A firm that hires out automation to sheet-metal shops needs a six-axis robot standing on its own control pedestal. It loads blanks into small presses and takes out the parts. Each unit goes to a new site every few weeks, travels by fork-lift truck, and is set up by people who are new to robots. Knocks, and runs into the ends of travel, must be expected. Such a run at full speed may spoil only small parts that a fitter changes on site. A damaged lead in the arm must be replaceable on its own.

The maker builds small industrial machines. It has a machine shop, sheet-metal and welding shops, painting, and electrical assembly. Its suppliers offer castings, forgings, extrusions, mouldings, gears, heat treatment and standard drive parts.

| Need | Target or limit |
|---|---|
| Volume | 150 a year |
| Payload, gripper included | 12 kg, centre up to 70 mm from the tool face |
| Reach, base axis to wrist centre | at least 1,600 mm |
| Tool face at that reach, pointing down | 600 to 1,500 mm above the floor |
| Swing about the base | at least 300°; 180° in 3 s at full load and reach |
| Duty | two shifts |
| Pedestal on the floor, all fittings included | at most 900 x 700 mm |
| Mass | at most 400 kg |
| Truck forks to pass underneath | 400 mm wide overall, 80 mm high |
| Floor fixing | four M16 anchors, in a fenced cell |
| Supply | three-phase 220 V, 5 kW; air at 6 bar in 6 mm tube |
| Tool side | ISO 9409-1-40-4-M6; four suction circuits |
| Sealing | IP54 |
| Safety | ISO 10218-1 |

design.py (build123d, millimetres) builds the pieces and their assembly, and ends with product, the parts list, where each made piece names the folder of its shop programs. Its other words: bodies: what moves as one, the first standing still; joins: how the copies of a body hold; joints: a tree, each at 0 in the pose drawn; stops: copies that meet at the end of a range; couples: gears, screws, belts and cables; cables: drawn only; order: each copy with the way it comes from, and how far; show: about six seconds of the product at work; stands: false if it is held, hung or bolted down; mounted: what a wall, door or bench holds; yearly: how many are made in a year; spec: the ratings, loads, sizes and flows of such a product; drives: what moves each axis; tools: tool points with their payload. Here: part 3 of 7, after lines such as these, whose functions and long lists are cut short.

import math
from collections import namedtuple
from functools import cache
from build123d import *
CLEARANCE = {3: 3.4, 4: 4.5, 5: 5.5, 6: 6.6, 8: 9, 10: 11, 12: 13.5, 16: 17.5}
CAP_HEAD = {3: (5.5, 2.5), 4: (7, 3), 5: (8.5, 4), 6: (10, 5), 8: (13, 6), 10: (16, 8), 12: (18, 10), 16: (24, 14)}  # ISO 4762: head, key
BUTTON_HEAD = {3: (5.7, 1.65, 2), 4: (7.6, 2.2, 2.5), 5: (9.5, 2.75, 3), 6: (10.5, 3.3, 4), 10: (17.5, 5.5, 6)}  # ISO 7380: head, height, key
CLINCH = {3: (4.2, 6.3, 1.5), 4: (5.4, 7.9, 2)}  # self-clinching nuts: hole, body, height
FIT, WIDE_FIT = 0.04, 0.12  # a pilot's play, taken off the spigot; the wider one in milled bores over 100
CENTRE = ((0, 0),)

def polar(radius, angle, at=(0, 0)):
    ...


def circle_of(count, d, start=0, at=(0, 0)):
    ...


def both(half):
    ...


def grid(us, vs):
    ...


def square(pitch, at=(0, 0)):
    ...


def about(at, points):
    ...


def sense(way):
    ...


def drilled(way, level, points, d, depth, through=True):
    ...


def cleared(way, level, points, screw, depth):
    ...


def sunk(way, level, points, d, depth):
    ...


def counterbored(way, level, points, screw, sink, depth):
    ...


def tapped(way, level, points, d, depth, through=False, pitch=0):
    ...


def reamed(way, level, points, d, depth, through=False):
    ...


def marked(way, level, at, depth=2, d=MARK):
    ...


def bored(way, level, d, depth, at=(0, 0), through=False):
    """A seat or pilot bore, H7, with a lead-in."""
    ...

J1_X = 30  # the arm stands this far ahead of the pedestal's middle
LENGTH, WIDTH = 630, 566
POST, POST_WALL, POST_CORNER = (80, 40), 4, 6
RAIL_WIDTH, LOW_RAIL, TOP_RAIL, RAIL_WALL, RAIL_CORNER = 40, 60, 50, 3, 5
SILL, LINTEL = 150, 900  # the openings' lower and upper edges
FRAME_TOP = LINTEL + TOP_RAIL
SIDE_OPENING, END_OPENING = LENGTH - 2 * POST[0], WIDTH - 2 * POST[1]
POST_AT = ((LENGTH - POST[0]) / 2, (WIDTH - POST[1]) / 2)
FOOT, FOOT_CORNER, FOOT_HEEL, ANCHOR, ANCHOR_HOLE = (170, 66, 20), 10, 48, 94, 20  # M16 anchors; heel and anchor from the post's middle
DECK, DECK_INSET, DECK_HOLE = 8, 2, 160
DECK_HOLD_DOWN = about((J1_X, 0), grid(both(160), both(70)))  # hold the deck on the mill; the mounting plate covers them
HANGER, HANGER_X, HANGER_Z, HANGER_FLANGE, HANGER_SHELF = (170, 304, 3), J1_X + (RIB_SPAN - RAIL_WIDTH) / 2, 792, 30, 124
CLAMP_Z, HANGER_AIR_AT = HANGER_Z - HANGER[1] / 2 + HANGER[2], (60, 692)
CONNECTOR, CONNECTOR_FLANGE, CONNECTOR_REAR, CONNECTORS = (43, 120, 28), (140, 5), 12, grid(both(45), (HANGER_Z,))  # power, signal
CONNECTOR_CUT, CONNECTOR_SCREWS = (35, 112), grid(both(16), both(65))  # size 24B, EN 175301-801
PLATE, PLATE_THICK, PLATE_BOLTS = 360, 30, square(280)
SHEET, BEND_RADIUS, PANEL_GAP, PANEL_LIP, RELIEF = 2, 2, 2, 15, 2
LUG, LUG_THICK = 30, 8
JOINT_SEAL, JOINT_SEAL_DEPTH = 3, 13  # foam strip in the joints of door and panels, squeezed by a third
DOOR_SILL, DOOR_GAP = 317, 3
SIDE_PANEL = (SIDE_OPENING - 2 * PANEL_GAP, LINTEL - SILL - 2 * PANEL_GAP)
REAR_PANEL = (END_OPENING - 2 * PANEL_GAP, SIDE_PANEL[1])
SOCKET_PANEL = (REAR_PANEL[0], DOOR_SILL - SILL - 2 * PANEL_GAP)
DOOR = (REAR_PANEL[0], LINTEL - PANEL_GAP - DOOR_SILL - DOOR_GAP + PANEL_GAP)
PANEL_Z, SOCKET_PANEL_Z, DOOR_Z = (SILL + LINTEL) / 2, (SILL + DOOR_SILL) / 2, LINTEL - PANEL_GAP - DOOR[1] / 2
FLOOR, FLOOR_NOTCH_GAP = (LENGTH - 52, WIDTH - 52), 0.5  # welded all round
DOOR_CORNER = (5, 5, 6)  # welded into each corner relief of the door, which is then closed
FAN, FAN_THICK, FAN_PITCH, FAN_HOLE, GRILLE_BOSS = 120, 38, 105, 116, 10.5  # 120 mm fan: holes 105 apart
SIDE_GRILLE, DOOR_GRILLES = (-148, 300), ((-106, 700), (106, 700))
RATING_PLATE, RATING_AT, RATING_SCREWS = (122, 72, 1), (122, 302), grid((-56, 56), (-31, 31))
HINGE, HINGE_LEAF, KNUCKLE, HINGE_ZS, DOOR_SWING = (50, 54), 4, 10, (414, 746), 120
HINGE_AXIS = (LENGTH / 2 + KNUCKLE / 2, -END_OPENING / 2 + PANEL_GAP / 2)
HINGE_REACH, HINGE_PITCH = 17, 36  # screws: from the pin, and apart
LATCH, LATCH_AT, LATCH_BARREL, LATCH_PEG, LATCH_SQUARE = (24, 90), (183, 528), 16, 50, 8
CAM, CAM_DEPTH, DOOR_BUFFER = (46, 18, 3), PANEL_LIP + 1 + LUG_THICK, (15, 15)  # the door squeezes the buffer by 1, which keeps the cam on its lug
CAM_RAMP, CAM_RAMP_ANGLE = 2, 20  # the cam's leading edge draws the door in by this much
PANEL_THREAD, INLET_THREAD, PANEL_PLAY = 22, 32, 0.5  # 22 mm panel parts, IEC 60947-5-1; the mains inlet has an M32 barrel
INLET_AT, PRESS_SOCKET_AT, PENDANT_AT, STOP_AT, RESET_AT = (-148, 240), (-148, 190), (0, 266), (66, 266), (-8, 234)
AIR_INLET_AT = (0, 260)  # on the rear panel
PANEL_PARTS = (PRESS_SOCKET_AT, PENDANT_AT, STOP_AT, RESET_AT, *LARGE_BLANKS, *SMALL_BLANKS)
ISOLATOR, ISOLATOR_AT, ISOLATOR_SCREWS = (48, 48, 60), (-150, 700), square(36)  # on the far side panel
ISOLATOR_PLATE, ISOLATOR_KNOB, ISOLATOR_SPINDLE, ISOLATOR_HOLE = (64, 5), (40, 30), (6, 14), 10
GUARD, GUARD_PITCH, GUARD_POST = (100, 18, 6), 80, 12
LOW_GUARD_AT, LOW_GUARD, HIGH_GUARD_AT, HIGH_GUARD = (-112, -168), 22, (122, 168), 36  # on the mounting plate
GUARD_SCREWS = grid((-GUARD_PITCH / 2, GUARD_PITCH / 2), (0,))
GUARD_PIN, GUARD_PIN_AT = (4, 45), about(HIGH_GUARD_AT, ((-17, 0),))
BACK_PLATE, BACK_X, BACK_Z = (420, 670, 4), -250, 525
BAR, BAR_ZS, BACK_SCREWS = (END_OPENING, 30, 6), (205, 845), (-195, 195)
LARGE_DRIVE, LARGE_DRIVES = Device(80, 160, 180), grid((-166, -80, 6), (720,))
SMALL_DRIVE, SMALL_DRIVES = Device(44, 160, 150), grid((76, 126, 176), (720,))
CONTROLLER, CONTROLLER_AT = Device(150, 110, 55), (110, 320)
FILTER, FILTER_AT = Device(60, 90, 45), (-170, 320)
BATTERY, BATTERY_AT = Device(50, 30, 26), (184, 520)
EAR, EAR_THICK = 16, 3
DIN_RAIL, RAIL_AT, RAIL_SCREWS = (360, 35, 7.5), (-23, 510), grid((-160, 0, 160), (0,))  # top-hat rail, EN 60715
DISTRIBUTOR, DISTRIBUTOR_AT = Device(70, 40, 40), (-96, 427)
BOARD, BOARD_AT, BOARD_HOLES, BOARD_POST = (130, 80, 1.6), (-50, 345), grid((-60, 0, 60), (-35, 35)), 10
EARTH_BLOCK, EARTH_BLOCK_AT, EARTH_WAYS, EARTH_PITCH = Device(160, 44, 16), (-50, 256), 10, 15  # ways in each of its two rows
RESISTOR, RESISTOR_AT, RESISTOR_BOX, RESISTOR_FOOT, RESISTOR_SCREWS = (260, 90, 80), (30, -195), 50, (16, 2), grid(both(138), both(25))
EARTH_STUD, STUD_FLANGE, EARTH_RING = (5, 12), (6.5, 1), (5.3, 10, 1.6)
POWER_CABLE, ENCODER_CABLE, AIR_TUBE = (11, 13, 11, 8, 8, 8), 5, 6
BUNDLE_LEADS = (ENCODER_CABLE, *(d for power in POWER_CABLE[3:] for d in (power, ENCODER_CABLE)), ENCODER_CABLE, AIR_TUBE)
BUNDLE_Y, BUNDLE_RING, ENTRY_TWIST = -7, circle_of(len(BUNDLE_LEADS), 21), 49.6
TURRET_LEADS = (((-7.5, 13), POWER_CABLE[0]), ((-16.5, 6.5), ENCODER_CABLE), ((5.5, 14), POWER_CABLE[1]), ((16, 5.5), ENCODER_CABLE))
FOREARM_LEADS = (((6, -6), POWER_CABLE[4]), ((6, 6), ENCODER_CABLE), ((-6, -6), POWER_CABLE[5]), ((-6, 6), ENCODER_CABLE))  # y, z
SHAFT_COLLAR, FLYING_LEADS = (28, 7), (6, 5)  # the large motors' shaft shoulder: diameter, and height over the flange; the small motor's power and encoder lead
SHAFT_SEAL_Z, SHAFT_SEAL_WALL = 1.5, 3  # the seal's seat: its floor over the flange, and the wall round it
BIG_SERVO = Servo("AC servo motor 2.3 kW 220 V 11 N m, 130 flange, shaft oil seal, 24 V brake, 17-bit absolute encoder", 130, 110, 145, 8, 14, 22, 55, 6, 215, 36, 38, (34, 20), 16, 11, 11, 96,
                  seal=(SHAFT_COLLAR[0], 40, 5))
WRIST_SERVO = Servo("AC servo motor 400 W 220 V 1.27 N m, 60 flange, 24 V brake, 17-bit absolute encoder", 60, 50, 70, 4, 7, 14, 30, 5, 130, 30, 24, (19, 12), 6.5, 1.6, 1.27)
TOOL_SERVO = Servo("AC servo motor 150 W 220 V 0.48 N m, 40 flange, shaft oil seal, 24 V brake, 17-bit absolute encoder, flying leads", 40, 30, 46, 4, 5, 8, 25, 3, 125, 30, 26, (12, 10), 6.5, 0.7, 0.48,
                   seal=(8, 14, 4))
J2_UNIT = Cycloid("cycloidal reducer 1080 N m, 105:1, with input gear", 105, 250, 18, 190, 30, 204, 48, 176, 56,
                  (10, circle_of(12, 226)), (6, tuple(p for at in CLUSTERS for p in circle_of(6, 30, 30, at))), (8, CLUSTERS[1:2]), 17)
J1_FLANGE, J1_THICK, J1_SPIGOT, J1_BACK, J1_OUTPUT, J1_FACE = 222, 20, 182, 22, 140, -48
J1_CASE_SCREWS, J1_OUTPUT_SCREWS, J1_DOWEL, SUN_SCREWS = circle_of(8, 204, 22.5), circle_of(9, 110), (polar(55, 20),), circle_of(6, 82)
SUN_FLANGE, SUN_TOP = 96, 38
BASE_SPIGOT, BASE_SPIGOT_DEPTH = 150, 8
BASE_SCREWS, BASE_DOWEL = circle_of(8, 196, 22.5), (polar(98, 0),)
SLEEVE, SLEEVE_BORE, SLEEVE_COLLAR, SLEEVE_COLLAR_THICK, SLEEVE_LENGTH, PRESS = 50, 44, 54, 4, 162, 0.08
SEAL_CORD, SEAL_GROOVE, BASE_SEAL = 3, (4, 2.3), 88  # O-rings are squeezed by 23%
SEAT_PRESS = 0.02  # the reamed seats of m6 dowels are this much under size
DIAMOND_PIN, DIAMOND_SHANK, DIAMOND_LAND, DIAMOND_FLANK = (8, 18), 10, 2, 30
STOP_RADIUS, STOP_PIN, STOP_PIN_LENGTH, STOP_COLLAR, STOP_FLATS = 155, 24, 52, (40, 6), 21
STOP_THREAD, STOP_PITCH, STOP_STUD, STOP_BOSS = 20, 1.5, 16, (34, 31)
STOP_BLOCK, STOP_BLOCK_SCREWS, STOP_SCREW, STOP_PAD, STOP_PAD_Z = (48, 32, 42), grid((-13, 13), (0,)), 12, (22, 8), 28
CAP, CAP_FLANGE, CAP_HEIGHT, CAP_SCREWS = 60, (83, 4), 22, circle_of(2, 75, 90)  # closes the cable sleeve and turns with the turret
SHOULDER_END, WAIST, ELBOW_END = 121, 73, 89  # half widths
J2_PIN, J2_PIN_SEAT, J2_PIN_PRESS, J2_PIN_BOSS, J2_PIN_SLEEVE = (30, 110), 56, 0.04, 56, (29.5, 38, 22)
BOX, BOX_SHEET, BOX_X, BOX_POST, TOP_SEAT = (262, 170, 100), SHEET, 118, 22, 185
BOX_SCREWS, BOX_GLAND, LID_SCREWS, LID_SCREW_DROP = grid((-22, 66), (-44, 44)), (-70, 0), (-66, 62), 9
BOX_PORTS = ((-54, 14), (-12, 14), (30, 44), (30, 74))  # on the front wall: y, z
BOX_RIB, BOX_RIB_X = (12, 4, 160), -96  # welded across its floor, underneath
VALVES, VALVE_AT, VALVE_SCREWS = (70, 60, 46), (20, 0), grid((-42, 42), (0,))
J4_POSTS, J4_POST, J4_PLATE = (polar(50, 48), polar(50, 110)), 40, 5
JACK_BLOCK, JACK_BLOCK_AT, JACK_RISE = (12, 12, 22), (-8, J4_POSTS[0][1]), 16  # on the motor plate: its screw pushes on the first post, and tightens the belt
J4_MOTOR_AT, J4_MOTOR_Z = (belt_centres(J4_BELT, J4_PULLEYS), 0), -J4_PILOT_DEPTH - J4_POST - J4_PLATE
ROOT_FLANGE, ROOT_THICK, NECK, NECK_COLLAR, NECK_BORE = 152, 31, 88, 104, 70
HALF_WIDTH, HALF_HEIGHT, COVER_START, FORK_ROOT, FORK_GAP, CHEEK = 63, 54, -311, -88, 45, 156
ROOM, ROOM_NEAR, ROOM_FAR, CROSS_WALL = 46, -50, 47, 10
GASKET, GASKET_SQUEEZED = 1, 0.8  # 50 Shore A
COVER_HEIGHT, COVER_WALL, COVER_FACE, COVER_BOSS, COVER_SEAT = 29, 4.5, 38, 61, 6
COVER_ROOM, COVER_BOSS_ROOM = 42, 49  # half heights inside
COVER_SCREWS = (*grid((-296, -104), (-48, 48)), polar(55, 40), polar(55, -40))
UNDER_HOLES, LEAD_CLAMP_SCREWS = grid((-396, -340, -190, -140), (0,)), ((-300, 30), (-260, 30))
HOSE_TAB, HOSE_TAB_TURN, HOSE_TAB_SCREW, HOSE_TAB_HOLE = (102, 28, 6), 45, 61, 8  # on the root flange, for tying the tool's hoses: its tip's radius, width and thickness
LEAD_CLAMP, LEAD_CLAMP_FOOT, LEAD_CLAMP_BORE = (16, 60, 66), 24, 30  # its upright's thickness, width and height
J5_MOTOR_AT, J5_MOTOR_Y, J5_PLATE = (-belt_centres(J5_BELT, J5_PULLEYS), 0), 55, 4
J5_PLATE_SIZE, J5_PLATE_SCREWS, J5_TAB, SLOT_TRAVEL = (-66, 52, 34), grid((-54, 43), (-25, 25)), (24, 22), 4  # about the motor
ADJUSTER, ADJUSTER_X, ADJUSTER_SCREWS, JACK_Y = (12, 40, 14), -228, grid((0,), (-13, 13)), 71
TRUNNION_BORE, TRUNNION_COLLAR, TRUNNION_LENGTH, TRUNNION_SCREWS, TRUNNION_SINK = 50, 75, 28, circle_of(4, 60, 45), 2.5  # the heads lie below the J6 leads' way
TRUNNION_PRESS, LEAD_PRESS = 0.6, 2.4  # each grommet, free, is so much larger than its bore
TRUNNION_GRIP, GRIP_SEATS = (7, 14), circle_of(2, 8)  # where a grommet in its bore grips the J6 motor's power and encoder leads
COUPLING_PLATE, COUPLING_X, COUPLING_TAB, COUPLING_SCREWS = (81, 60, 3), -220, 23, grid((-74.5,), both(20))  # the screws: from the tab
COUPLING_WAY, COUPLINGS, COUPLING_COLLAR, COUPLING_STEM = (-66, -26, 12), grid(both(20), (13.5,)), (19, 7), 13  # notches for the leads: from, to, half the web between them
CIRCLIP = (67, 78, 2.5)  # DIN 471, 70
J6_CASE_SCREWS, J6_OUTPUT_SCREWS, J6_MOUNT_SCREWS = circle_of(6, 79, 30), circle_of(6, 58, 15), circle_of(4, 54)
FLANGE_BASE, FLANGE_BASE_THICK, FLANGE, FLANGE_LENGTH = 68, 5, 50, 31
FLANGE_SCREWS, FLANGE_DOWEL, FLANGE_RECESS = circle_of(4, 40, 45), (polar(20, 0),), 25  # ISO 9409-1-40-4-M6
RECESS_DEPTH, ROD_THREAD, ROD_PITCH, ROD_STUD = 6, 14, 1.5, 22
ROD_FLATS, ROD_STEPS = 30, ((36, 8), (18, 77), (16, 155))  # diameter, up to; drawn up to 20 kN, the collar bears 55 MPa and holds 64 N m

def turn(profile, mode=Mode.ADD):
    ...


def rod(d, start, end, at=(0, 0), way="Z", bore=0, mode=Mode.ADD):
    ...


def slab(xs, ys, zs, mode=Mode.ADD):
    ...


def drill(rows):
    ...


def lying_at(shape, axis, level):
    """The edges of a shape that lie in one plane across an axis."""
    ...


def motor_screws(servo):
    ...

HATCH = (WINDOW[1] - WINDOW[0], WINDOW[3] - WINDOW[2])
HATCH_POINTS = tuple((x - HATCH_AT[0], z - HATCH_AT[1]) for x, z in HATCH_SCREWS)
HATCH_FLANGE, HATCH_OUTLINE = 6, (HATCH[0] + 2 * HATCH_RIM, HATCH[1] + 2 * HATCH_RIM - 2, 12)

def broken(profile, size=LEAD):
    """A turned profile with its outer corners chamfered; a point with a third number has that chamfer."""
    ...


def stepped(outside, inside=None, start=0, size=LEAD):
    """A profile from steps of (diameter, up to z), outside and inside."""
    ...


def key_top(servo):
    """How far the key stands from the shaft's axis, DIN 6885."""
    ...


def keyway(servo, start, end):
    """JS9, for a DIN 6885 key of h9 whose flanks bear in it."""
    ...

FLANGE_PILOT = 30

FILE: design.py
FLANGE_PROFILE = stepped([(FLANGE_PILOT - FIT, 0), (FLANGE_BASE, FLANGE_BASE_THICK), (FLANGE, FLANGE_LENGTH)], [(0, FLANGE_LENGTH - RECESS_DEPTH), (FLANGE_RECESS, FLANGE_LENGTH)], -3)
FLANGE_HOLES = (cleared("-Z", 0, J6_OUTPUT_SCREWS, 4, FLANGE_BASE_THICK) + tapped("+Z", FLANGE_LENGTH, FLANGE_SCREWS, 6, 10) + reamed("+Z", FLANGE_LENGTH, FLANGE_DOWEL, 6, 8)
                + tapped("+Z", FLANGE_LENGTH - RECESS_DEPTH, CENTRE, ROD_THREAD, ROD_STUD - RECESS_DEPTH + 3, pitch=ROD_PITCH))
FLANGE_MARK = marked("+X", FLANGE_BASE / 2, (0, FLANGE_BASE_THICK / 2), 1, 2)


def make_flange():
    with BuildPart() as flange:
        turn(FLANGE_PROFILE)
        drill(FLANGE_HOLES + FLANGE_MARK)
    return flange.part


ROD_PROFILE = stepped([(ROD_THREAD, 1 - RECESS_DEPTH), (FLANGE_RECESS - FIT, 0), *ROD_STEPS], None, -ROD_STUD, 0.6)
ROD_RELIEF = (ROD_THREAD - 2.3, -2 - RECESS_DEPTH, 1 - RECESS_DEPTH)  # DIN 76: diameter, from, to


def make_rod():
    with BuildPart() as tool:
        turn(ROD_PROFILE)
        rod(ROD_THREAD + 1, *ROD_RELIEF[1:], bore=ROD_RELIEF[0], mode=Mode.SUBTRACT)
        for side in both(1):
            slab((side * ROD_FLATS / 2, side * ROD_FLATS), both(ROD_FLATS), (2, ROD_STEPS[0][1] + 1), Mode.SUBTRACT)
    return tool.part


STOP_PIN_PROFILE = stepped([(STOP_THREAD, 0), STOP_COLLAR, (STOP_PIN, STOP_PIN_LENGTH)], None, -STOP_STUD, 0.8)
STOP_RELIEF, STOP_ROOT, STOP_FLAT_START = (STOP_THREAD - 2.3, -3, 0), 0.8, STOP_PIN_LENGTH - 8  # DIN 76: diameter, from, to


J2_PIN_PROFILE = stepped([(J2_PIN[0] + J2_PIN_PRESS, J2_PIN[1])], size=1)
J2_PIN_HOLES = tapped("+Z", J2_PIN[1], CENTRE, 10, 16)  # for a puller


def make_j2_pin():
    with BuildPart() as pin:
        turn(J2_PIN_PROFILE)
        drill(J2_PIN_HOLES)
    return pin.part


def make_stop_pin():
    with BuildPart() as pin:
        turn(STOP_PIN_PROFILE)
        fillet(min(lying_at(pin.part, "Z", STOP_COLLAR[1]), key=lambda e: e.length), STOP_ROOT)
        rod(STOP_THREAD + 1, *STOP_RELIEF[1:], bore=STOP_RELIEF[0], mode=Mode.SUBTRACT)
        for side in both(1):
            slab((side * STOP_FLATS / 2, side * STOP_FLATS), both(STOP_FLATS), (STOP_FLAT_START, STOP_PIN_LENGTH), Mode.SUBTRACT)
    return pin.part


# ---------------------------------------------------------------- sawn and milled pieces


def box_tube(width, height, wall, corner, length, holes=()):
    with BuildPart() as tube:
        with BuildSketch():
            RectangleRounded(width, height, corner)
            RectangleRounded(width - 2 * wall, height - 2 * wall, corner - wall, mode=Mode.SUBTRACT)
        extrude(amount=length)
        drill(holes)
    return tube.part


POST_TUBE = (*POST, POST_WALL, POST_CORNER, FRAME_TOP - FOOT[2])
LOW_SIDE_TUBE, LOW_END_TUBE, TOP_SIDE_TUBE, TOP_END_TUBE = ((RAIL_WIDTH, height, RAIL_WALL, RAIL_CORNER, length) for height in (LOW_RAIL, TOP_RAIL) for length in (SIDE_OPENING, END_OPENING))
HINGE_SCREW_ZS = [z + step for z in HINGE_ZS for step in both(HINGE_PITCH / 2)]
HINGE_POST_HOLES = tapped("+X", POST[0] / 2, grid((HINGE_AXIS[1] - HINGE_REACH + POST_AT[1],), [z - FOOT[2] for z in HINGE_SCREW_ZS]), 4, POST_WALL, True)


def make_post():
    return box_tube(*POST_TUBE)


def make_hinge_post():
    return box_tube(*POST_TUBE, HINGE_POST_HOLES)


def make_low_side_rail():
    return box_tube(*LOW_SIDE_TUBE)


def make_low_end_rail():
    return box_tube(*LOW_END_TUBE)


def make_top_side_rail():
    return box_tube(*TOP_SIDE_TUBE)


def make_top_end_rail():
    return box_tube(*TOP_END_TUBE)


def round_tube(d, wall, length):
    with BuildPart() as tube:
        with BuildSketch():
            Circle(d / 2)
            Circle(d / 2 - wall, mode=Mode.SUBTRACT)
        extrude(amount=length)
    return tube.part


GUARD_POST_WALL = 2.5


def make_low_guard_post():
    return round_tube(GUARD_POST, GUARD_POST_WALL, LOW_GUARD)


def make_high_guard_post():
    return round_tube(GUARD_POST, GUARD_POST_WALL, HIGH_GUARD)


PLATE_CORNER, BOLT_SINK, BASE_SINK = 6, 17, 13
PLATE_HOLES = (bored("+Z", 0, BASE_SPIGOT, PLATE_THICK, through=True) + counterbored("+Z", 0, PLATE_BOLTS, 16, BOLT_SINK, PLATE_THICK)
               + counterbored("-Z", -PLATE_THICK, BASE_SCREWS, 12, BASE_SINK, PLATE_THICK) + reamed("+Z", 0, BASE_DOWEL, 10 - SEAT_PRESS, 12)
               + reamed("+Z", 0, GUARD_PIN_AT, GUARD_PIN[0] - SEAT_PRESS, GUARD_PIN[1] - HIGH_GUARD)
               + tapped("+Z", 0, about(LOW_GUARD_AT, GUARD_SCREWS) + about(HIGH_GUARD_AT, GUARD_SCREWS), 6, 16) + tapped("+Z", 0, about((STOP_RADIUS, 0), STOP_BLOCK_SCREWS), STOP_SCREW, 21))
HOLD_DOWN = cleared("+Z", 0, circle_of(4, 220, 45), 6, PLATE_THICK)  # hold it on the mill


def make_plate():
    with BuildPart() as plate:
        with BuildSketch():
            RectangleRounded(PLATE, PLATE, PLATE_CORNER)
        extrude(amount=-PLATE_THICK)
        chamfer(lying_at(plate.part, "Z", 0), 1)
        drill(PLATE_HOLES + HOLD_DOWN)
    return plate.part


STOP_BLOCK_HOLES = cleared("+Z", STOP_BLOCK[2], STOP_BLOCK_SCREWS, STOP_SCREW, STOP_BLOCK[2]) + tapped("+Y", STOP_BLOCK[1] / 2, ((0, STOP_PAD_Z),), 6, STOP_BLOCK[1], True)
ADJUSTER_HOLES = cleared("+Z", ADJUSTER[2], ADJUSTER_SCREWS, 4, ADJUSTER[2]) + cleared("-X", -ADJUSTER[0] / 2, ((0, JACK_Y - HALF_WIDTH),), 4, ADJUSTER[0])
JACK_BLOCK_HOLES = tapped("-Z", 0, CENTRE, 5, 9) + tapped("+X", JACK_BLOCK[0] / 2, ((0, JACK_RISE),), 4, JACK_BLOCK[0], True)


def block(size, holes):
    with BuildPart() as piece:
        with BuildSketch():
            Rectangle(*size[:2])
        extrude(amount=size[2])
        drill(holes)
    return piece.part


def make_stop_block():
    return block(STOP_BLOCK, STOP_BLOCK_HOLES)


def make_door_corner():
    return block(DOOR_CORNER, ())


def make_box_rib():
    return block(BOX_RIB, ())


def make_jack_block():
    return block(JACK_BLOCK, JACK_BLOCK_HOLES)


def make_adjuster():
    return block(ADJUSTER, ADJUSTER_HOLES)


# ---------------------------------------------------------------- flat pieces: each has its outline, which the laser cuts


def punch(points, d):
    with Locations(*points):
        Circle(d / 2, mode=Mode.SUBTRACT)


def flat(outline, thickness, holes=()):
    with BuildPart() as piece:
        extrude(outline, thickness, dir=(0, 0, 1))
        drill(holes)
    return piece.part


def foot_outline():
    with BuildSketch() as outline:
        with Locations((FOOT[0] / 2 - FOOT_HEEL, 0)):
            RectangleRounded(*FOOT[:2], FOOT_CORNER)
        punch([(ANCHOR, 0), (0, 0)], ANCHOR_HOLE)  # the hole under the post drains it
    return outline.sketch


def make_foot():
    return flat(foot_outline(), FOOT[2])


def deck_outline():
    with BuildSketch() as outline:
        RectangleRounded(LENGTH - 2 * DECK_INSET, WIDTH - 2 * DECK_INSET, POST_CORNER - DECK_INSET)
        punch([(J1_X, 0)], DECK_HOLE)
        punch(about((J1_X, 0), PLATE_BOLTS), CLEARANCE[16])
        punch(DECK_HOLD_DOWN, CLEARANCE[6])
    return outline.sketch


def make_deck():
    return flat(deck_outline(), DECK)


def floor_outline():
    with BuildSketch() as outline:
        Rectangle(*FLOOR)
        with Locations(*grid(both(POST_AT[0]), both(POST_AT[1]))):
            RectangleRounded(POST[0] + 2 * FLOOR_NOTCH_GAP, POST[1] + 2 * FLOOR_NOTCH_GAP, POST_CORNER + FLOOR_NOTCH_GAP, mode=Mode.SUBTRACT)
        punch(about(RESISTOR_AT, RESISTOR_SCREWS), CLINCH[4][0])
    return outline.sketch


def make_floor():
    return flat(floor_outline(), SHEET)


def plain_outline(length, width, corner=0, holes=(), d=0):
    with BuildSketch() as outline:
        RectangleRounded(length, width, corner) if corner else Rectangle(length, width)
        if holes:
            punch(holes, d)
    return outline.sketch


LUG_HOLES = tapped("+Z", LUG_THICK, CENTRE, 5, LUG_THICK, True)
BAR_HOLES = tapped("+Z", BAR[2], grid(BACK_SCREWS, (0,)), 6, BAR[2], True)


def make_lug():
    return flat(plain_outline(LUG, LUG), LUG_THICK, LUG_HOLES)


def make_bar():
    return flat(plain_outline(*BAR[:2]), BAR[2], BAR_HOLES)


def guard_outline():
    return plain_outline(*GUARD[:2], 4, GUARD_SCREWS, CLEARANCE[6])


def make_guard():
    return flat(guard_outline(), GUARD[2])


def hose_tab_outline():
    tip, width, _ = HOSE_TAB
    with BuildSketch() as outline:
        SlotOverall(2 * tip, width)
        split(bisect_by=Plane.YZ)
        Circle(NECK_COLLAR / 2 + 0.2, mode=Mode.SUBTRACT)  # the neck's collar clocks it
        punch([(HOSE_TAB_SCREW, 0)], CLEARANCE[5])
        punch([(tip - width / 2, 0)], HOSE_TAB_HOLE)
    return outline.sketch


def make_hose_tab():
    return flat(hose_tab_outline(), HOSE_TAB[2])


def rating_outline():
    return plain_outline(*RATING_PLATE[:2], 3, RATING_SCREWS, CLEARANCE[3])


def make_rating_plate():
    return flat(rating_outline(), RATING_PLATE[2])


def ear_holes(device):
    return grid((0,), both((device.height + EAR) / 2))


BACK_PLATE_SCREWS = grid(BACK_SCREWS, BAR_ZS)

SCREWED_DEVICES = [*((LARGE_DRIVE, at) for at in LARGE_DRIVES), *((SMALL_DRIVE, at) for at in SMALL_DRIVES),
                   (CONTROLLER, CONTROLLER_AT), (FILTER, FILTER_AT), (BATTERY, BATTERY_AT), (EARTH_BLOCK, EARTH_BLOCK_AT), (DISTRIBUTOR, DISTRIBUTOR_AT)]
DEVICE_SCREWS = tuple(p for device, at in SCREWED_DEVICES for p in about(at, ear_holes(device)))
BACK_PLATE_HOLES = (tapped("+Z", BACK_PLATE[2], about((0, -BACK_Z), DEVICE_SCREWS + about(RAIL_AT, RAIL_SCREWS)), 4, BACK_PLATE[2], True)
                    + tapped("+Z", BACK_PLATE[2], about((0, -BACK_Z), about(BOARD_AT, BOARD_HOLES)), 3, BACK_PLATE[2], True))


def back_plate_outline():
    return plain_outline(*BACK_PLATE[:2], 5, about((0, -BACK_Z), BACK_PLATE_SCREWS), CLEARANCE[6] + 0.4)


def make_back_plate():
    return flat(back_plate_outline(), BACK_PLATE[2], BACK_PLATE_HOLES)


def cam_outline():
    with BuildSketch() as outline:
        SlotCenterPoint((CAM[0] / 2 - CAM[1] / 4, 0), (0, 0), CAM[1])
        Rectangle(LATCH_SQUARE + 0.2, LATCH_SQUARE + 0.2, mode=Mode.SUBTRACT)
    return outline.sketch


def make_cam():
    with BuildPart() as cam:
        extrude(cam_outline(), CAM[2])
        with BuildSketch(Plane.YZ), Locations((-CAM[1] / 2, CAM[2] - CAM_RAMP)):
            Polygon((0, 0), polar(CAM[1], CAM_RAMP_ANGLE), (0, CAM[1]), align=None)
        extrude(amount=CAM[0] + 5, both=True, mode=Mode.SUBTRACT)
    return cam.part


J4_PLATE_SLOTS = about((-J4_MOTOR_AT[0], 0), J4_POSTS)
J4_PLATE_HOLES = tapped("+Z", J4_PLATE, motor_screws(WRIST_SERVO), WRIST_SERVO.screw, J4_PLATE, True)
PILOT_PLAY, SLOT_LAND = 0.4, 9


def j4_plate_outline():
    (u, v), half = J4_PLATE_SLOTS[1], WRIST_SERVO.side / 2 + 1
    far, top = round(u) - SLOT_LAND - SLOT_TRAVEL / 2, round(v) + SLOT_LAND
    with BuildSketch() as outline:
        Polygon((half, -half), (half, half), (0, top), (far, top), (far, half), (-half - SLOT_LAND, half), (-half, half - SLOT_LAND), (-half, -half), align=None)
        fillet(outline.vertices(), 3)
        punch(CENTRE, WRIST_SERVO.pilot + PILOT_PLAY)
        punch([JACK_BLOCK_AT], CLEARANCE[5])
        with Locations(*J4_PLATE_SLOTS):
            SlotCenterToCenter(SLOT_TRAVEL, CLEARANCE[6], mode=Mode.SUBTRACT)
    return outline.sketch


def make_j4_plate():
    return flat(j4_plate_outline(), J4_PLATE, J4_PLATE_HOLES)


def gasket_outline():
    with BuildSketch() as outline:
        for half, boss, rear, mode in ((HALF_HEIGHT, COVER_BOSS - 0.5, COVER_START + 1, Mode.ADD), (COVER_ROOM, COVER_BOSS_ROOM + 0.5, COVER_START + 8, Mode.SUBTRACT)):
            Circle(boss, mode=mode)
            with Locations((rear / 2, 0)):
                Rectangle(-rear, 2 * half, mode=mode)
        punch(COVER_SCREWS, CLEARANCE[4])
    return outline.sketch


def make_gasket():
    return flat(gasket_outline(), GASKET)


def hatch_gasket_outline():
    with BuildSketch() as outline:
        RectangleRounded(*HATCH_OUTLINE)
        RectangleRounded(HATCH[0], HATCH[1] + 4, 8, mode=Mode.SUBTRACT)
        punch(HATCH_POINTS, CLEARANCE[4])
    return outline.sketch


def make_hatch_gasket():
    return flat(hatch_gasket_outline(), GASKET)


# ---------------------------------------------------------------- folded pieces: the outer face lies on z = 0

# side: where the flange stands; reach: half its length; wing: how far its wall runs on past that; up: 1 if the flanges point to +z, else -1
# slot: the width of a slot that is open to the flange's edge, and the height of its round end's centre
Fold = namedtuple("Fold", "side reach height wing slot", defaults=(0, ()))
Blank = namedtuple("Blank", "xs ys thickness radius up relief folds")
QUARTER = {"+X": 0, "+Y": 90, "-X": 180, "-Y": 270}


def fold_edge(blank, fold):
    return abs((blank.xs if fold.side[1] == "X" else blank.ys)[fold.side[0] == "+"])


def floor_of(blank, cut_outs=None):
    """What stays flat, with a relief at both ends of each bend."""
    zone = blank.radius + blank.thickness
    with BuildSketch() as floor:
        with Locations((blank.xs[0], blank.ys[0])):
            Rectangle(blank.xs[1] - blank.xs[0], blank.ys[1] - blank.ys[0], align=Align.MIN)
        for fold in blank.folds:
            with Locations(Rot(0, 0, QUARTER[fold.side]) * Pos(fold_edge(blank, fold), 0)):
                Rectangle(2 * zone, 2 * fold.reach, mode=Mode.SUBTRACT)
                with Locations(*grid((0,), both(fold.reach + blank.relief / 2))):
                    Rectangle(2 * zone + blank.thickness, blank.relief, mode=Mode.SUBTRACT)
        if cut_outs:
            add(cut_outs, mode=Mode.SUBTRACT)
    return floor.sketch


def folded(blank, cut_outs=None, holes=()):
    zone, up = blank.radius + blank.thickness, blank.up
    with BuildPart() as piece:
        extrude(floor_of(blank, cut_outs), blank.thickness, dir=(0, 0, up))
        for fold in blank.folds:
            edge = fold_edge(blank, fold)
            with BuildPart(mode=Mode.PRIVATE) as flange:
                rod(2 * zone, -fold.reach, fold.reach, (edge - zone, up * zone), "Y", 2 * blank.radius)
                slab((edge - zone, edge), both(fold.reach), (0, up * zone), Mode.INTERSECT)
                slab((edge - blank.thickness, edge), both(fold.reach), (up * zone, up * fold.height))
                if fold.wing:
                    slab((edge - blank.thickness, edge), both(fold.reach + fold.wing), (up * (zone + blank.thickness), up * fold.height))
                if fold.slot:
                    width, centre = fold.slot
                    rod(width, edge - zone, edge, (0, up * centre), "X", mode=Mode.SUBTRACT)
                    slab((edge - zone, edge), both(width / 2), (up * centre, up * fold.height), Mode.SUBTRACT)
            add(Rot(0, 0, QUARTER[fold.side]) * flange.part)
        drill(holes)
    return piece.part


def discs(*rows):
    with BuildSketch() as shapes:
        for points, d in rows:
            with Locations(*points):
                Circle(d / 2)
    return shapes.sketch


def panel_blank(size):
    """Its flanges stop short of the corners, where it lies on the lugs."""
    reach = [side / 2 - LUG - RELIEF for side in size]
    return Blank(both(size[0] / 2), both(size[1] / 2), SHEET, BEND_RADIUS, -1, RELIEF, [Fold(side, reach[side[1] == "X"], PANEL_LIP) for side in QUARTER])


def tray_blank(size, thickness, height, up):
    zone = 2 * thickness
    reach = [side / 2 - zone - thickness / 2 for side in size]
    return Blank(both(size[0] / 2), both(size[1] / 2), thickness, thickness, up, 2 * zone,
                 [Fold(side, reach[side[1] == "X"], height, zone + thickness / 2 if side[1] == "Y" else thickness * 1.5 - 0.4) for side in ("+X", "-X", "+Y", "-Y")])


def panel_screws(size):
    return grid(both(size[0] / 2 + PANEL_GAP - LUG / 2), both(size[1] / 2 + PANEL_GAP - LUG / 2))


def fan_holes(centres, z):
    return [(about((0, -z), centres), FAN_HOLE), ([p for at in about((0, -z), centres) for p in square(FAN_PITCH, at)], CLEARANCE[4])]


PANEL_SCREW_HOLE, PORT_THREAD, PORT_HOLE, BOX_GLAND_HOLE = 6.5, 12, 12.4, 30
RATING_NUTS, HINGE_NUTS, LID_NUTS = about(RATING_AT, RATING_SCREWS), grid((HINGE_AXIS[1] + HINGE_REACH,), HINGE_SCREW_ZS), grid(LID_SCREWS, (-LID_SCREW_DROP,))
DOOR_BLANK = tray_blank(DOOR, SHEET, PANEL_LIP, -1)


def side_cut_outs():
    at = (ISOLATOR_AT[0], ISOLATOR_AT[1] - PANEL_Z)
    return discs((panel_screws(SIDE_PANEL), PANEL_SCREW_HOLE), ([at], ISOLATOR_HOLE), (about(at, ISOLATOR_SCREWS), CLEARANCE[4]))


def vent_cut_outs():
    return discs((panel_screws(SIDE_PANEL), PANEL_SCREW_HOLE), (about((0, -PANEL_Z), RATING_NUTS), CLINCH[3][0]), *fan_holes([SIDE_GRILLE], PANEL_Z))


def rear_cut_outs():
    return discs((panel_screws(REAR_PANEL), PANEL_SCREW_HOLE), (about((0, -PANEL_Z), (AIR_INLET_AT,)), PORT_HOLE))


def socket_cut_outs():
    return discs((panel_screws(SOCKET_PANEL), PANEL_SCREW_HOLE), (about((0, -SOCKET_PANEL_Z), PANEL_PARTS), PANEL_THREAD + PANEL_PLAY),
                 (about((0, -SOCKET_PANEL_Z), (INLET_AT,)), INLET_THREAD + PANEL_PLAY))


def door_cut_outs():
    u, v = LATCH_AT[0], LATCH_AT[1] - DOOR_Z
    return discs(*fan_holes(DOOR_GRILLES, DOOR_Z), ([(u, v)], LATCH_BARREL + 0.4), ([(u, v + LATCH_PEG)], 6.4), (about((0, -DOOR_Z), HINGE_NUTS), CLINCH[4][0]))


def make_vent_panel():
    return folded(panel_blank(SIDE_PANEL), vent_cut_outs())


def make_side_panel():
    return folded(panel_blank(SIDE_PANEL), side_cut_outs())


def make_rear_panel():
    return folded(panel_blank(REAR_PANEL), rear_cut_outs())


def make_socket_panel():
    return folded(panel_blank(SOCKET_PANEL), socket_cut_outs())


def make_door():
    return folded(DOOR_BLANK, door_cut_outs())


BOX_TRAY = tray_blank(BOX[:2], BOX_SHEET, BOX[2], 1)
BOX_BLANK = BOX_TRAY._replace(folds=[fold._replace(height=BOX[2] - SHEET * (fold.side[1] == "X")) for fold in BOX_TRAY.folds])  # the lid lies on the end walls
BOX_WALL_HOLES = ([row for way in ("+Y", "-Y") for row in cleared(way, sense(way) * BOX[1] / 2, grid(LID_SCREWS, (BOX[2] - LID_SCREW_DROP,)), 4, BOX_SHEET)]
                  + drilled("+X", BOX[0] / 2, BOX_PORTS, PORT_HOLE, BOX_SHEET))
LID, LID_FLANGE, LID_LIP = (BOX[0], BOX[1] - 2 * BOX_SHEET), (118, 18), (70, 14)  # half length and height of the side flanges, and of the lip over the rear wall
LID_BLANK = Blank((-LID[0] / 2 - BEND_RADIUS - SHEET, LID[0] / 2), both(LID[1] / 2), SHEET, BEND_RADIUS, -1, RELIEF, [Fold("-X", *LID_LIP), Fold("+Y", *LID_FLANGE), Fold("-Y", *LID_FLANGE)])
LID_HOLES = [row for way in ("+Y", "-Y") for row in drilled(way, sense(way) * LID[1] / 2, LID_NUTS, CLINCH[4][0], SHEET)]


def box_cut_outs():
    return discs((BOX_SCREWS, CLEARANCE[6]), ([BOX_GLAND], BOX_GLAND_HOLE), (about(VALVE_AT, VALVE_SCREWS), CLEARANCE[4]))


def make_box():
    return folded(BOX_BLANK, box_cut_outs(), BOX_WALL_HOLES)


def make_lid():
    return folded(LID_BLANK, None, LID_HOLES)


J5_BLANK = Blank(J5_PLATE_SIZE[:2], both(J5_PLATE_SIZE[2]), J5_PLATE, J5_PLATE, 1, J5_PLATE, [Fold("-X", J5_TAB[0] / 2, J5_TAB[1])])
J5_PLATE_HOLES = tapped("-Z", 0, motor_screws(WRIST_SERVO), WRIST_SERVO.screw, J5_PLATE, True) + tapped("-X", J5_PLATE_SIZE[0], ((0, JACK_Y - J5_MOTOR_Y),), 4, J5_PLATE, True)


def j5_cut_outs():
    with BuildSketch() as shapes:
        Circle((WRIST_SERVO.pilot + PILOT_PLAY) / 2)
        with Locations(*J5_PLATE_SCREWS):
            SlotCenterToCenter(SLOT_TRAVEL, CLEARANCE[5])
    return shapes.sketch


def make_j5_plate():
    return folded(J5_BLANK, j5_cut_outs(), J5_PLATE_HOLES)


COUPLING_BLANK = Blank((-COUPLING_PLATE[0], 0), both(COUPLING_PLATE[1] / 2), COUPLING_PLATE[2], COUPLING_PLATE[2], 1, COUPLING_PLATE[2], [Fold("+X", COUPLING_PLATE[1] / 2, COUPLING_TAB)])
COUPLING_HOLES = drilled("+X", 0, COUPLINGS, PORT_HOLE, COUPLING_PLATE[2])


def coupling_cut_outs():
    start, end, web = COUPLING_WAY
    with BuildSketch() as shapes:
        with Locations(*grid(((start + end) / 2,), both(web + COUPLING_PLATE[1] / 2))):
            RectangleRounded(end - start, COUPLING_PLATE[1], 5)
        add(discs((COUPLING_SCREWS, CLEARANCE[4])))
    return shapes.sketch


def make_coupling_plate():
    return folded(COUPLING_BLANK, coupling_cut_outs(), COUPLING_HOLES)


HANGER_CORNER = 15  # its flanges stop so far short of the corners
HANGER_BLANK = Blank(both(HANGER[0] / 2), both(HANGER[1] / 2), HANGER[2], HANGER[2], 1, HANGER[2],
                     [*(Fold(side, HANGER[1] / 2 - HANGER_CORNER, HANGER_FLANGE) for side in ("+X", "-X")),
                      Fold("+Y", HANGER[0] / 2 - HANGER_CORNER, HANGER_SHELF, slot=(SLEEVE + 4, HANGER_X - J1_X))])
CONNECTOR_FIXING = tuple(p for at in CONNECTORS for p in about(at, CONNECTOR_SCREWS))
HANGER_HOLES = (tapped("-Z", 0, about((0, -HANGER_Z), CONNECTOR_FIXING), 4, HANGER[2], True)
                + tapped("+Y", HANGER[1] / 2, tuple((y, HANGER_X - J1_X) for _, y in CAP_SCREWS), 4, HANGER[2], True))


def hanger_cut_outs():
    with BuildSketch() as shapes:
        with Locations(*about((0, -HANGER_Z), CONNECTORS)):
            RectangleRounded(*CONNECTOR_CUT, 2)
        with Locations((HANGER_AIR_AT[0], HANGER_Z - HANGER_AIR_AT[1])):
            Circle(PORT_HOLE / 2)
    return shapes.sketch


def make_connector_plate():
    return folded(HANGER_BLANK, hanger_cut_outs(), HANGER_HOLES)


BOARD_HOLE = 3.2


def make_board():
    return flat(plain_outline(*BOARD[:2], 0, BOARD_HOLES, BOARD_HOLE), BOARD[2])


# ---------------------------------------------------------------- standard parts


def hexagon(across, start, end, mode=Mode.ADD):
    with BuildSketch(Plane.XY.offset(start)) as outline:
        RegularPolygon(across / 2, 6, major_radius=False)
    extrude(outline.sketch, end - start, mode=mode)


@cache
def make_screw(standard, d, length):
    tip, r = min(0.12 * d, 0.6), d / 2
    with BuildPart() as screw:
        if standard == "ISO4762":
            (head, key), top = CAP_HEAD[d], d
            crown = [(head / 2, 0), (head / 2, 0.9 * d), (head / 2 - 0.09 * d, d)]
        elif standard == "ISO7380":
            head, top, key = BUTTON_HEAD[d]
            crown = [(head / 2, 0), (head / 2, 0.15 * top), (0.455 * head, 0.4 * top), (0.34 * head, 0.8 * top), (0.62 * key, top)]
        else:
            key, top, crown = d / 2, 0, []
        turn([(0, -length), (r - tip, -length), (r, tip - length), (r, 0), *crown, (0, top)])
        hexagon(key, top - 0.55 * (top or d), top, Mode.SUBTRACT)
    return screw.part


@cache
def make_nut(d, across, height):
    with BuildPart() as nut:
        hexagon(across, 0, height)
        rod(d, 0, height, mode=Mode.SUBTRACT)
    return nut.part


@cache
def make_clinch_nut(d):
    hole, body, height = CLINCH[d]
    with BuildPart() as nut:
        turn(stepped([(hole, 0), (body, height)], [(d, height)], -0.9, 0))
    return nut.part


@cache
def make_ring(bore, d, height):
    with BuildPart() as ring:
        rod(d, 0, height, bore=bore)
    return ring.part


@cache
def make_dowel(d, length):
    with BuildPart() as dowel:
        turn(stepped([(d, length)], size=0.1 * d))
    return dowel.part


@cache
def make_diamond_pin():
    """Its shank is pressed in below z = 0; its head bears along y, and is relieved along x."""
    d, length = DIAMOND_PIN
    head, land = length - DIAMOND_SHANK, math.sqrt((d - FIT) ** 2 - DIAMOND_LAND ** 2) / 2
    waist = DIAMOND_LAND / 2 + land * math.tan(math.radians(DIAMOND_FLANK))
    with BuildPart() as pin:
        turn(broken([(0, -DIAMOND_SHANK), (d / 2, -DIAMOND_SHANK), (d / 2, 0, 0), ((d - FIT) / 2, 0), ((d - FIT) / 2, head), (0, head)], 0.1 * d))
        with BuildSketch() as relief:
            Polygon((DIAMOND_LAND / 2, land), (waist, 0), (DIAMOND_LAND / 2, -land), (d, -d), (d, d), align=None)
            mirror(about=Plane.YZ)
        extrude(relief.sketch, head, dir=(0, 0, 1), mode=Mode.SUBTRACT)
    return pin.part


@cache
def make_o_ring(bore, cord):
    with BuildPart() as ring:
        Torus((bore + cord) / 2, cord / 2)
    return ring.part


def make_race(bearing, outer):
    """The balls are drawn as a rib on the inner ring, which runs in the outer ring's groove."""
    bore, d, width = bearing
    middle, balls, play = (bore + d) / 2 - (d - bore) / 6, d - (d - bore) / 4, 0.1 * outer
    track = [(middle + play, (width / 2 - play) / 2), (balls + play, (3 * width / 2 + play) / 2), (middle + play, width)]
    with BuildPart() as ring:
        turn(stepped([(d, width)], track, size=0) if outer else stepped(track, [(bore, width)], size=0))
    return ring.part


@cache
def make_lip_seal(bore, d, width):
    with BuildPart() as seal:
        r, wall = bore / 2, min(2, (d - bore) / 6)
        turn([(r, 0), (d / 2, 0), (d / 2, width), (d / 2 - wall, width), (d / 2 - wall, wall), (r + wall, wall), (r + wall, 0.8 * width), (r, 0.8 * width)])
    return seal.part


def make_circlip():
    with BuildPart() as clip:
        rod(CIRCLIP[1], 0, CIRCLIP[2], bore=CIRCLIP[0])
        slab((0, CIRCLIP[1]), both(4), (0, CIRCLIP[2]), Mode.SUBTRACT)
    return clip.part


def spacer_holes(d, length):
    return tapped("+Z", length, CENTRE, d, min(2 * d, length - 3))


@cache
def make_spacer(d, length, stud):
    with BuildPart() as spacer:
        hexagon(CAP_HEAD[d][0], 0, length)
        rod(d, -stud, 0)
        drill(spacer_holes(d, length))
    return spacer.part


@cache
def make_bumper(d, height, stud):
    with BuildPart() as bumper:
        rod(d, 0, height)
        fillet(lying_at(bumper.part, "Z", height), 0.35 * min(d, height))
        rod(stud, -1.5 * stud, 0)
    return bumper.part


def lead_holes(leads, start, end):
    for at, d in leads:
        rod(d, start, end, at, mode=Mode.SUBTRACT)


def bundle(seats, at=(0, 0)):
    return [(at, POWER_CABLE[2]), *zip(about(at, seats), BUNDLE_LEADS)]


def make_cord_grip():
    with BuildPart() as cap:
        turn(stepped([CAP_FLANGE, (CAP, CAP_HEIGHT)], [(SLEEVE + 4, CAP_HEIGHT / 2), (0, CAP_HEIGHT)], size=0.8))
        lead_holes([*bundle(BUNDLE_RING, (0, BUNDLE_Y)), *TURRET_LEADS], 0, CAP_HEIGHT)
        drill(cleared("+Z", CAP_FLANGE[1], CAP_SCREWS, 4, CAP_FLANGE[1]))
    return cap.part


LEAD_CLAMP_HOLES = tapped("-Z", -ROOM + 0.25, LEAD_CLAMP_SCREWS, 6, 14)
LEAD_CLAMP_SEAT = bored("+X", LEAD_CLAMP_SCREWS[0][0] + LEAD_CLAMP[0] / 2, LEAD_CLAMP_BORE, LEAD_CLAMP[0], through=True)


def make_lead_clamp():
    """Its grommet grips the four wrist leads between J4 and J5, so that each joint twists its own length of them."""
    (rear, y), (front, _), half, floor = *LEAD_CLAMP_SCREWS, LEAD_CLAMP[0] / 2, LEAD_CLAMP_HOLES[0].level
    with BuildPart() as clamp:
        slab((rear - half, front + half), (y - half, y + half), (floor, floor + LEAD_CLAMP_FOOT))
        slab((rear - half, rear + half), (y + half - LEAD_CLAMP[1], y + half), (floor, floor + LEAD_CLAMP[2]))
        drill(LEAD_CLAMP_SEAT + LEAD_CLAMP_HOLES)
    return clamp.part


def make_lead_grommet():
    ends = both(LEAD_CLAMP[0] / 2)
    with BuildPart() as grommet:
        turn(stepped([(LEAD_CLAMP_BORE + LEAD_PRESS, ends[1])], None, ends[0], 2))
        lead_holes(FOREARM_LEADS, *ends)
    return grommet.part


def make_trunnion_grip():
    with BuildPart() as grip:
        turn(stepped([(TRUNNION_BORE + TRUNNION_PRESS, TRUNNION_GRIP[1])], None, TRUNNION_GRIP[0], 1))
        lead_holes(zip(GRIP_SEATS, FLYING_LEADS), *TRUNNION_GRIP)
    return grip.part


def panel_seal(size, door=False):
    """Lines a panel's opening and passes round its lugs; with door, it runs on round the door above."""
    opening = [side + 2 * PANEL_GAP for side in size]
    inner, past_lug = [side - 2 * JOINT_SEAL for side in opening], 2 * (LUG + PANEL_GAP + RELIEF)
    with BuildPart() as seal:
        with BuildSketch(Plane.XY.offset(-JOINT_SEAL_DEPTH)):
            Rectangle(*opening)
            if door:
                with Locations((0, opening[1] / 2)):
                    Rectangle(opening[0], LINTEL - DOOR_SILL, align=(Align.CENTER, Align.MIN))
                with Locations((0, DOOR_Z - SOCKET_PANEL_Z)):
                    Rectangle(*(side + 2 * (PANEL_GAP - JOINT_SEAL) for side in DOOR), mode=Mode.SUBTRACT)
            with Locations(*panel_screws(size)):
                Rectangle(LUG, LUG, mode=Mode.SUBTRACT)
            Rectangle(inner[0], opening[1] - past_lug, mode=Mode.SUBTRACT)
            Rectangle(opening[0] - past_lug, inner[1], mode=Mode.SUBTRACT)
        extrude(amount=JOINT_SEAL_DEPTH - SHEET)
    return seal.part


@cache
def make_cap(hole, wall, grip):
    """A soft cap, larger than its hole by grip, with a bead that snaps behind the wall."""
    with BuildPart() as cap:
        turn(stepped([(hole + grip + 1.2, -wall), (hole + grip, 0), (hole + 8, 2)], [(hole - 6, -1), (0, 2)], -wall - 3))
    return cap.part


def make_earth_stud():
    with BuildPart() as stud:
        turn(stepped([STUD_FLANGE, EARTH_STUD], size=0.3))
    return stud.part


GLAND_HEIGHT, INSERT = 23, 6


def make_gland(thread, leads):
    with BuildPart() as gland:
        hexagon(thread + 4, 0, 4)
        turn(stepped([(thread, 8), (thread + 4, GLAND_HEIGHT)], None, -8, 1))
        rod(thread - 4, -8, GLAND_HEIGHT - INSERT, mode=Mode.SUBTRACT)
        lead_holes(leads, GLAND_HEIGHT - INSERT, GLAND_HEIGHT)
    return gland.part


# ---------------------------------------------------------------- servo motors: the flange's face is z = 0, the shaft points to +z


def servo_levels(servo):
    """Where the stator's housing and the brake end."""
    return servo.encoder + servo.brake - servo.length, servo.encoder - servo.length


def servo_outline(servo, start, end):
    notch = servo.circle / 2 / math.sqrt(2) - CAP_HEAD[servo.screw][0] / 2 - 1
    with BuildSketch(Plane.XY.offset(start)) as outline:
        Rectangle(servo.side, servo.side)
        with Locations(*square(2 * notch + servo.side)):
            RectangleRounded(servo.side, servo.side, CAP_HEAD[servo.screw][0] / 2 + 1, mode=Mode.SUBTRACT)
    extrude(outline.sketch, end - start)


def servo_bearing(servo):
    return servo.shaft + 3, 2 * servo.shaft + 6, servo.flange


def socket_at(servo, encoder):
    """The face of the power-and-brake socket, or of the encoder's, as x and z."""
    body, brake = servo_levels(servo)
    return servo.side / 2 + servo.sockets[encoder] / 4, brake - servo.setback if encoder else (body + brake) / 2


def socket_holes(servo, encoder):
    x, z = socket_at(servo, encoder)
    return [] if servo is TOOL_SERVO else tapped("+X", x, ((0, z),), servo.sockets[encoder] - 4, 4, pitch=0.75)


def seal_groove(bore, level, into):
    rod(bore + 2 * SEAL_GROOVE[0], level, level + into * SEAL_GROOVE[1], bore=bore, mode=Mode.SUBTRACT)


@cache
def make_servo_housing(servo):
    body, _ = servo_levels(servo)
    with BuildPart() as housing:
        with BuildSketch():
            RectangleRounded(servo.side, servo.side, servo.side / 12)
            punch(motor_screws(servo), CLEARANCE[servo.screw])
        extrude(amount=-servo.flange)
        servo_outline(servo, body, -servo.flange)
        turn(stepped([(servo.pilot - FIT, servo.flange / 2 - 0.5)], None, -1))
        if servo.seal:
            _, seat, width = servo.seal
            rod(seat + 2 * SHAFT_SEAL_WALL, 0, SHAFT_SEAL_Z + width)
            drill(sunk("+Z", SHAFT_SEAL_Z + width, CENTRE, seat, width))
        rod(0.8 * servo.side, body + servo.flange, -servo.flange, mode=Mode.SUBTRACT)
        rod(servo_bearing(servo)[1], body, 0, mode=Mode.SUBTRACT)
        rod(servo.shaft + 1, 0, servo.flange, mode=Mode.SUBTRACT)
        if servo.side > 100:
            rod(SHAFT_COLLAR[0] + 1, 0, servo.flange, mode=Mode.SUBTRACT)
            seal_groove(servo.pilot + 2, 0, -1)
    return housing.part


@cache
def make_servo_stator(servo):
    body, _ = servo_levels(servo)
    low, high, turns = body + servo.flange + 2, -servo.flange - 2, servo.side / 12
    with BuildPart() as stator:
        rod(0.8 * servo.side, low + turns, high - turns, bore=0.46 * servo.side + 1)
        rod(0.72 * servo.side, low, high, bore=0.52 * servo.side)
    return stator.part


def shaft_holes(servo):
    return [] if servo is WRIST_SERVO else tapped("+Z", servo.reach, CENTRE, *((3, 8) if servo is TOOL_SERVO else (6, 16)))


@cache
def make_servo_rotor(servo):
    body, brake = servo_levels(servo)
    free = servo.flange + 2 + servo.side / 12
    with BuildPart() as rotor:
        turn(stepped([(servo.shaft / 2 + 2, body), (servo_bearing(servo)[0] - 0.06, body + free), (0.46 * servo.side, -free), (servo_bearing(servo)[0] - 0.06, 0), (servo.shaft - 0.02, servo.reach)],
                     None, brake - servo.encoder / 2, 0.3))
        if servo.side > 100:
            rod(SHAFT_COLLAR[0], 0.5, SHAFT_COLLAR[1])
        rod(0.5 * servo.side, body - 8, body - 5)
        rod(0.3 * servo.side, brake - 6, brake - 5)
        slab((0, key_top(servo)), both(servo.key / 2 - 0.02), (0.25 * servo.reach, servo.reach - 2))
        drill(shaft_holes(servo))
    return rotor.part


def servo_socket(servo, encoder):
    x, z = socket_at(servo, encoder)
    rod(servo.sockets[encoder], 0.26 * servo.side, x, (0, z), "X")
    drill(socket_holes(servo, encoder))


@cache
def make_servo_brake(servo):
    body, brake = servo_levels(servo)
    with BuildPart() as housing:
        if servo.drum:
            rod(servo.drum, brake, body)
        else:
            servo_outline(servo, brake, body)
        servo_socket(servo, False)
        rod(0.5 * servo.side + 2, body - 8.3, body, mode=Mode.SUBTRACT)
        rod(servo.shaft / 2 + 4, brake, body, mode=Mode.SUBTRACT)
    return housing.part


@cache
def make_servo_encoder(servo):
    _, brake = servo_levels(servo)
    with BuildPart() as cap:
        rod(0.58 * servo.side if servo.side > 60 else 0.9 * servo.side, -servo.length, brake)
        chamfer(lying_at(cap.part, "Z", -servo.length), servo.side / 12)
        servo_socket(servo, True)
        rod(0.3 * servo.side + 3, brake - servo.encoder / 2 - 2, brake, mode=Mode.SUBTRACT)
    return cap.part


def plug_length(socket):
    return 1.2 * socket


@cache
def make_plug(socket):
    with BuildPart() as plug:
        turn(stepped([(socket - 4, 0), (socket + 1, socket / 2), (socket - 2, plug_length(socket))], None, -3.5, 0.4))
    return plug.part


def coupling_holes(socket):
    return tapped("+Z", COUPLING_COLLAR[1], CENTRE, socket - 4, 4, pitch=0.75)


def make_coupling(socket):
    with BuildPart() as coupling:
        turn(stepped([(PORT_THREAD, 0), COUPLING_COLLAR], None, -COUPLING_STEM))
        drill(coupling_holes(socket))
    return coupling.part


# ---------------------------------------------------------------- reducers

MAIN_BEARING = 11  # width of each of the two angular-contact bearings in the cycloidal units


def cycloid_levels(unit):
    """Where the two main bearings and the oil seal begin."""
    return 2 - unit.back, unit.front - 8 - MAIN_BEARING, unit.front - 8


def cycloid_bearing(unit):
    return unit.output - 24 + 0.06, unit.output + 2 if unit is J2_UNIT else unit.output + 20, MAIN_BEARING


def output_holes(unit):
    return tapped("+Z", unit.face, unit.output_screws[1], unit.output_screws[0], 22) + reamed("+Z", unit.face, unit.dowel[1], unit.dowel[0] - SEAT_PRESS, 10)


J3_SINK, J2_FLANGE_HOLES = 8.5, circle_of(2, 226, 15)


def make_cycloid_case(unit):
    rear, front, seal = cycloid_levels(unit)
    seat, (screw, points) = cycloid_bearing(unit)[1], unit.case_screws
    with BuildPart() as case:
        turn(stepped([(unit.spigot - FIT, 0), (unit.flange, unit.thick), (unit.nose, unit.front)],
                     [(seat, rear + MAIN_BEARING), (seat - 10, front), (seat, seal), (unit.output + 16, unit.front)], -unit.back, 0.8))
        seal_groove(unit.spigot + 2, 0, 1)
        drill(counterbored("+Z", unit.thick, points, screw, J3_SINK, unit.thick))
        drill(marked("-X", -unit.nose / 2, (0, unit.front - 4), 1) + drilled("+Z", unit.thick, J2_FLANGE_HOLES, 8, 10, False) if unit is J2_UNIT else marked("+Z", unit.thick, (0, ELBOW_END + 5), 1))
    return case.part


def make_cycloid_carrier(unit):
    rear, front, seal = cycloid_levels(unit)
    journal, seat, _ = cycloid_bearing(unit)
    with BuildPart() as carrier:
        turn(stepped([(journal + 6, rear), (journal - 0.06, rear + MAIN_BEARING + 1), (seat - 12, front - 1), (journal - 0.06, seal + 0.5), (unit.output - FIT, unit.face)],
                     [(40, 6), (22, unit.face)], -unit.back - 2))
        drill(output_holes(unit))
    return carrier.part

def make_input_gear(unit, shaft_end):
    """Its keyed hub takes the motor's shaft; the teeth at its tip are not drawn."""
    with BuildPart() as gear:
        turn(stepped([(38, shaft_end + 3), (20, unit.face - 12)], None, shaft_end - 38))
        rod(BIG_SERVO.shaft, shaft_end - 38, shaft_end, mode=Mode.SUBTRACT)
        rod(CLEARANCE[6], shaft_end, unit.face, mode=Mode.SUBTRACT)
        keyway(BIG_SERVO, shaft_end - 38, shaft_end)
    return gear.part


J1_BEARING, J1_BEARING_ZS, J1_SEAL_Z = (J1_OUTPUT + 0.02, 168, MAIN_BEARING), (-34, 5), -42
J1_CARRIER_HOLES = tapped("-Z", J1_FACE, J1_OUTPUT_SCREWS, 10, 20) + reamed("-Z", J1_FACE, J1_DOWEL, 8 - SEAT_PRESS, 10)
SUN_HOLES = tapped("+Z", SUN_TOP, SUN_SCREWS, 5, 7, True)
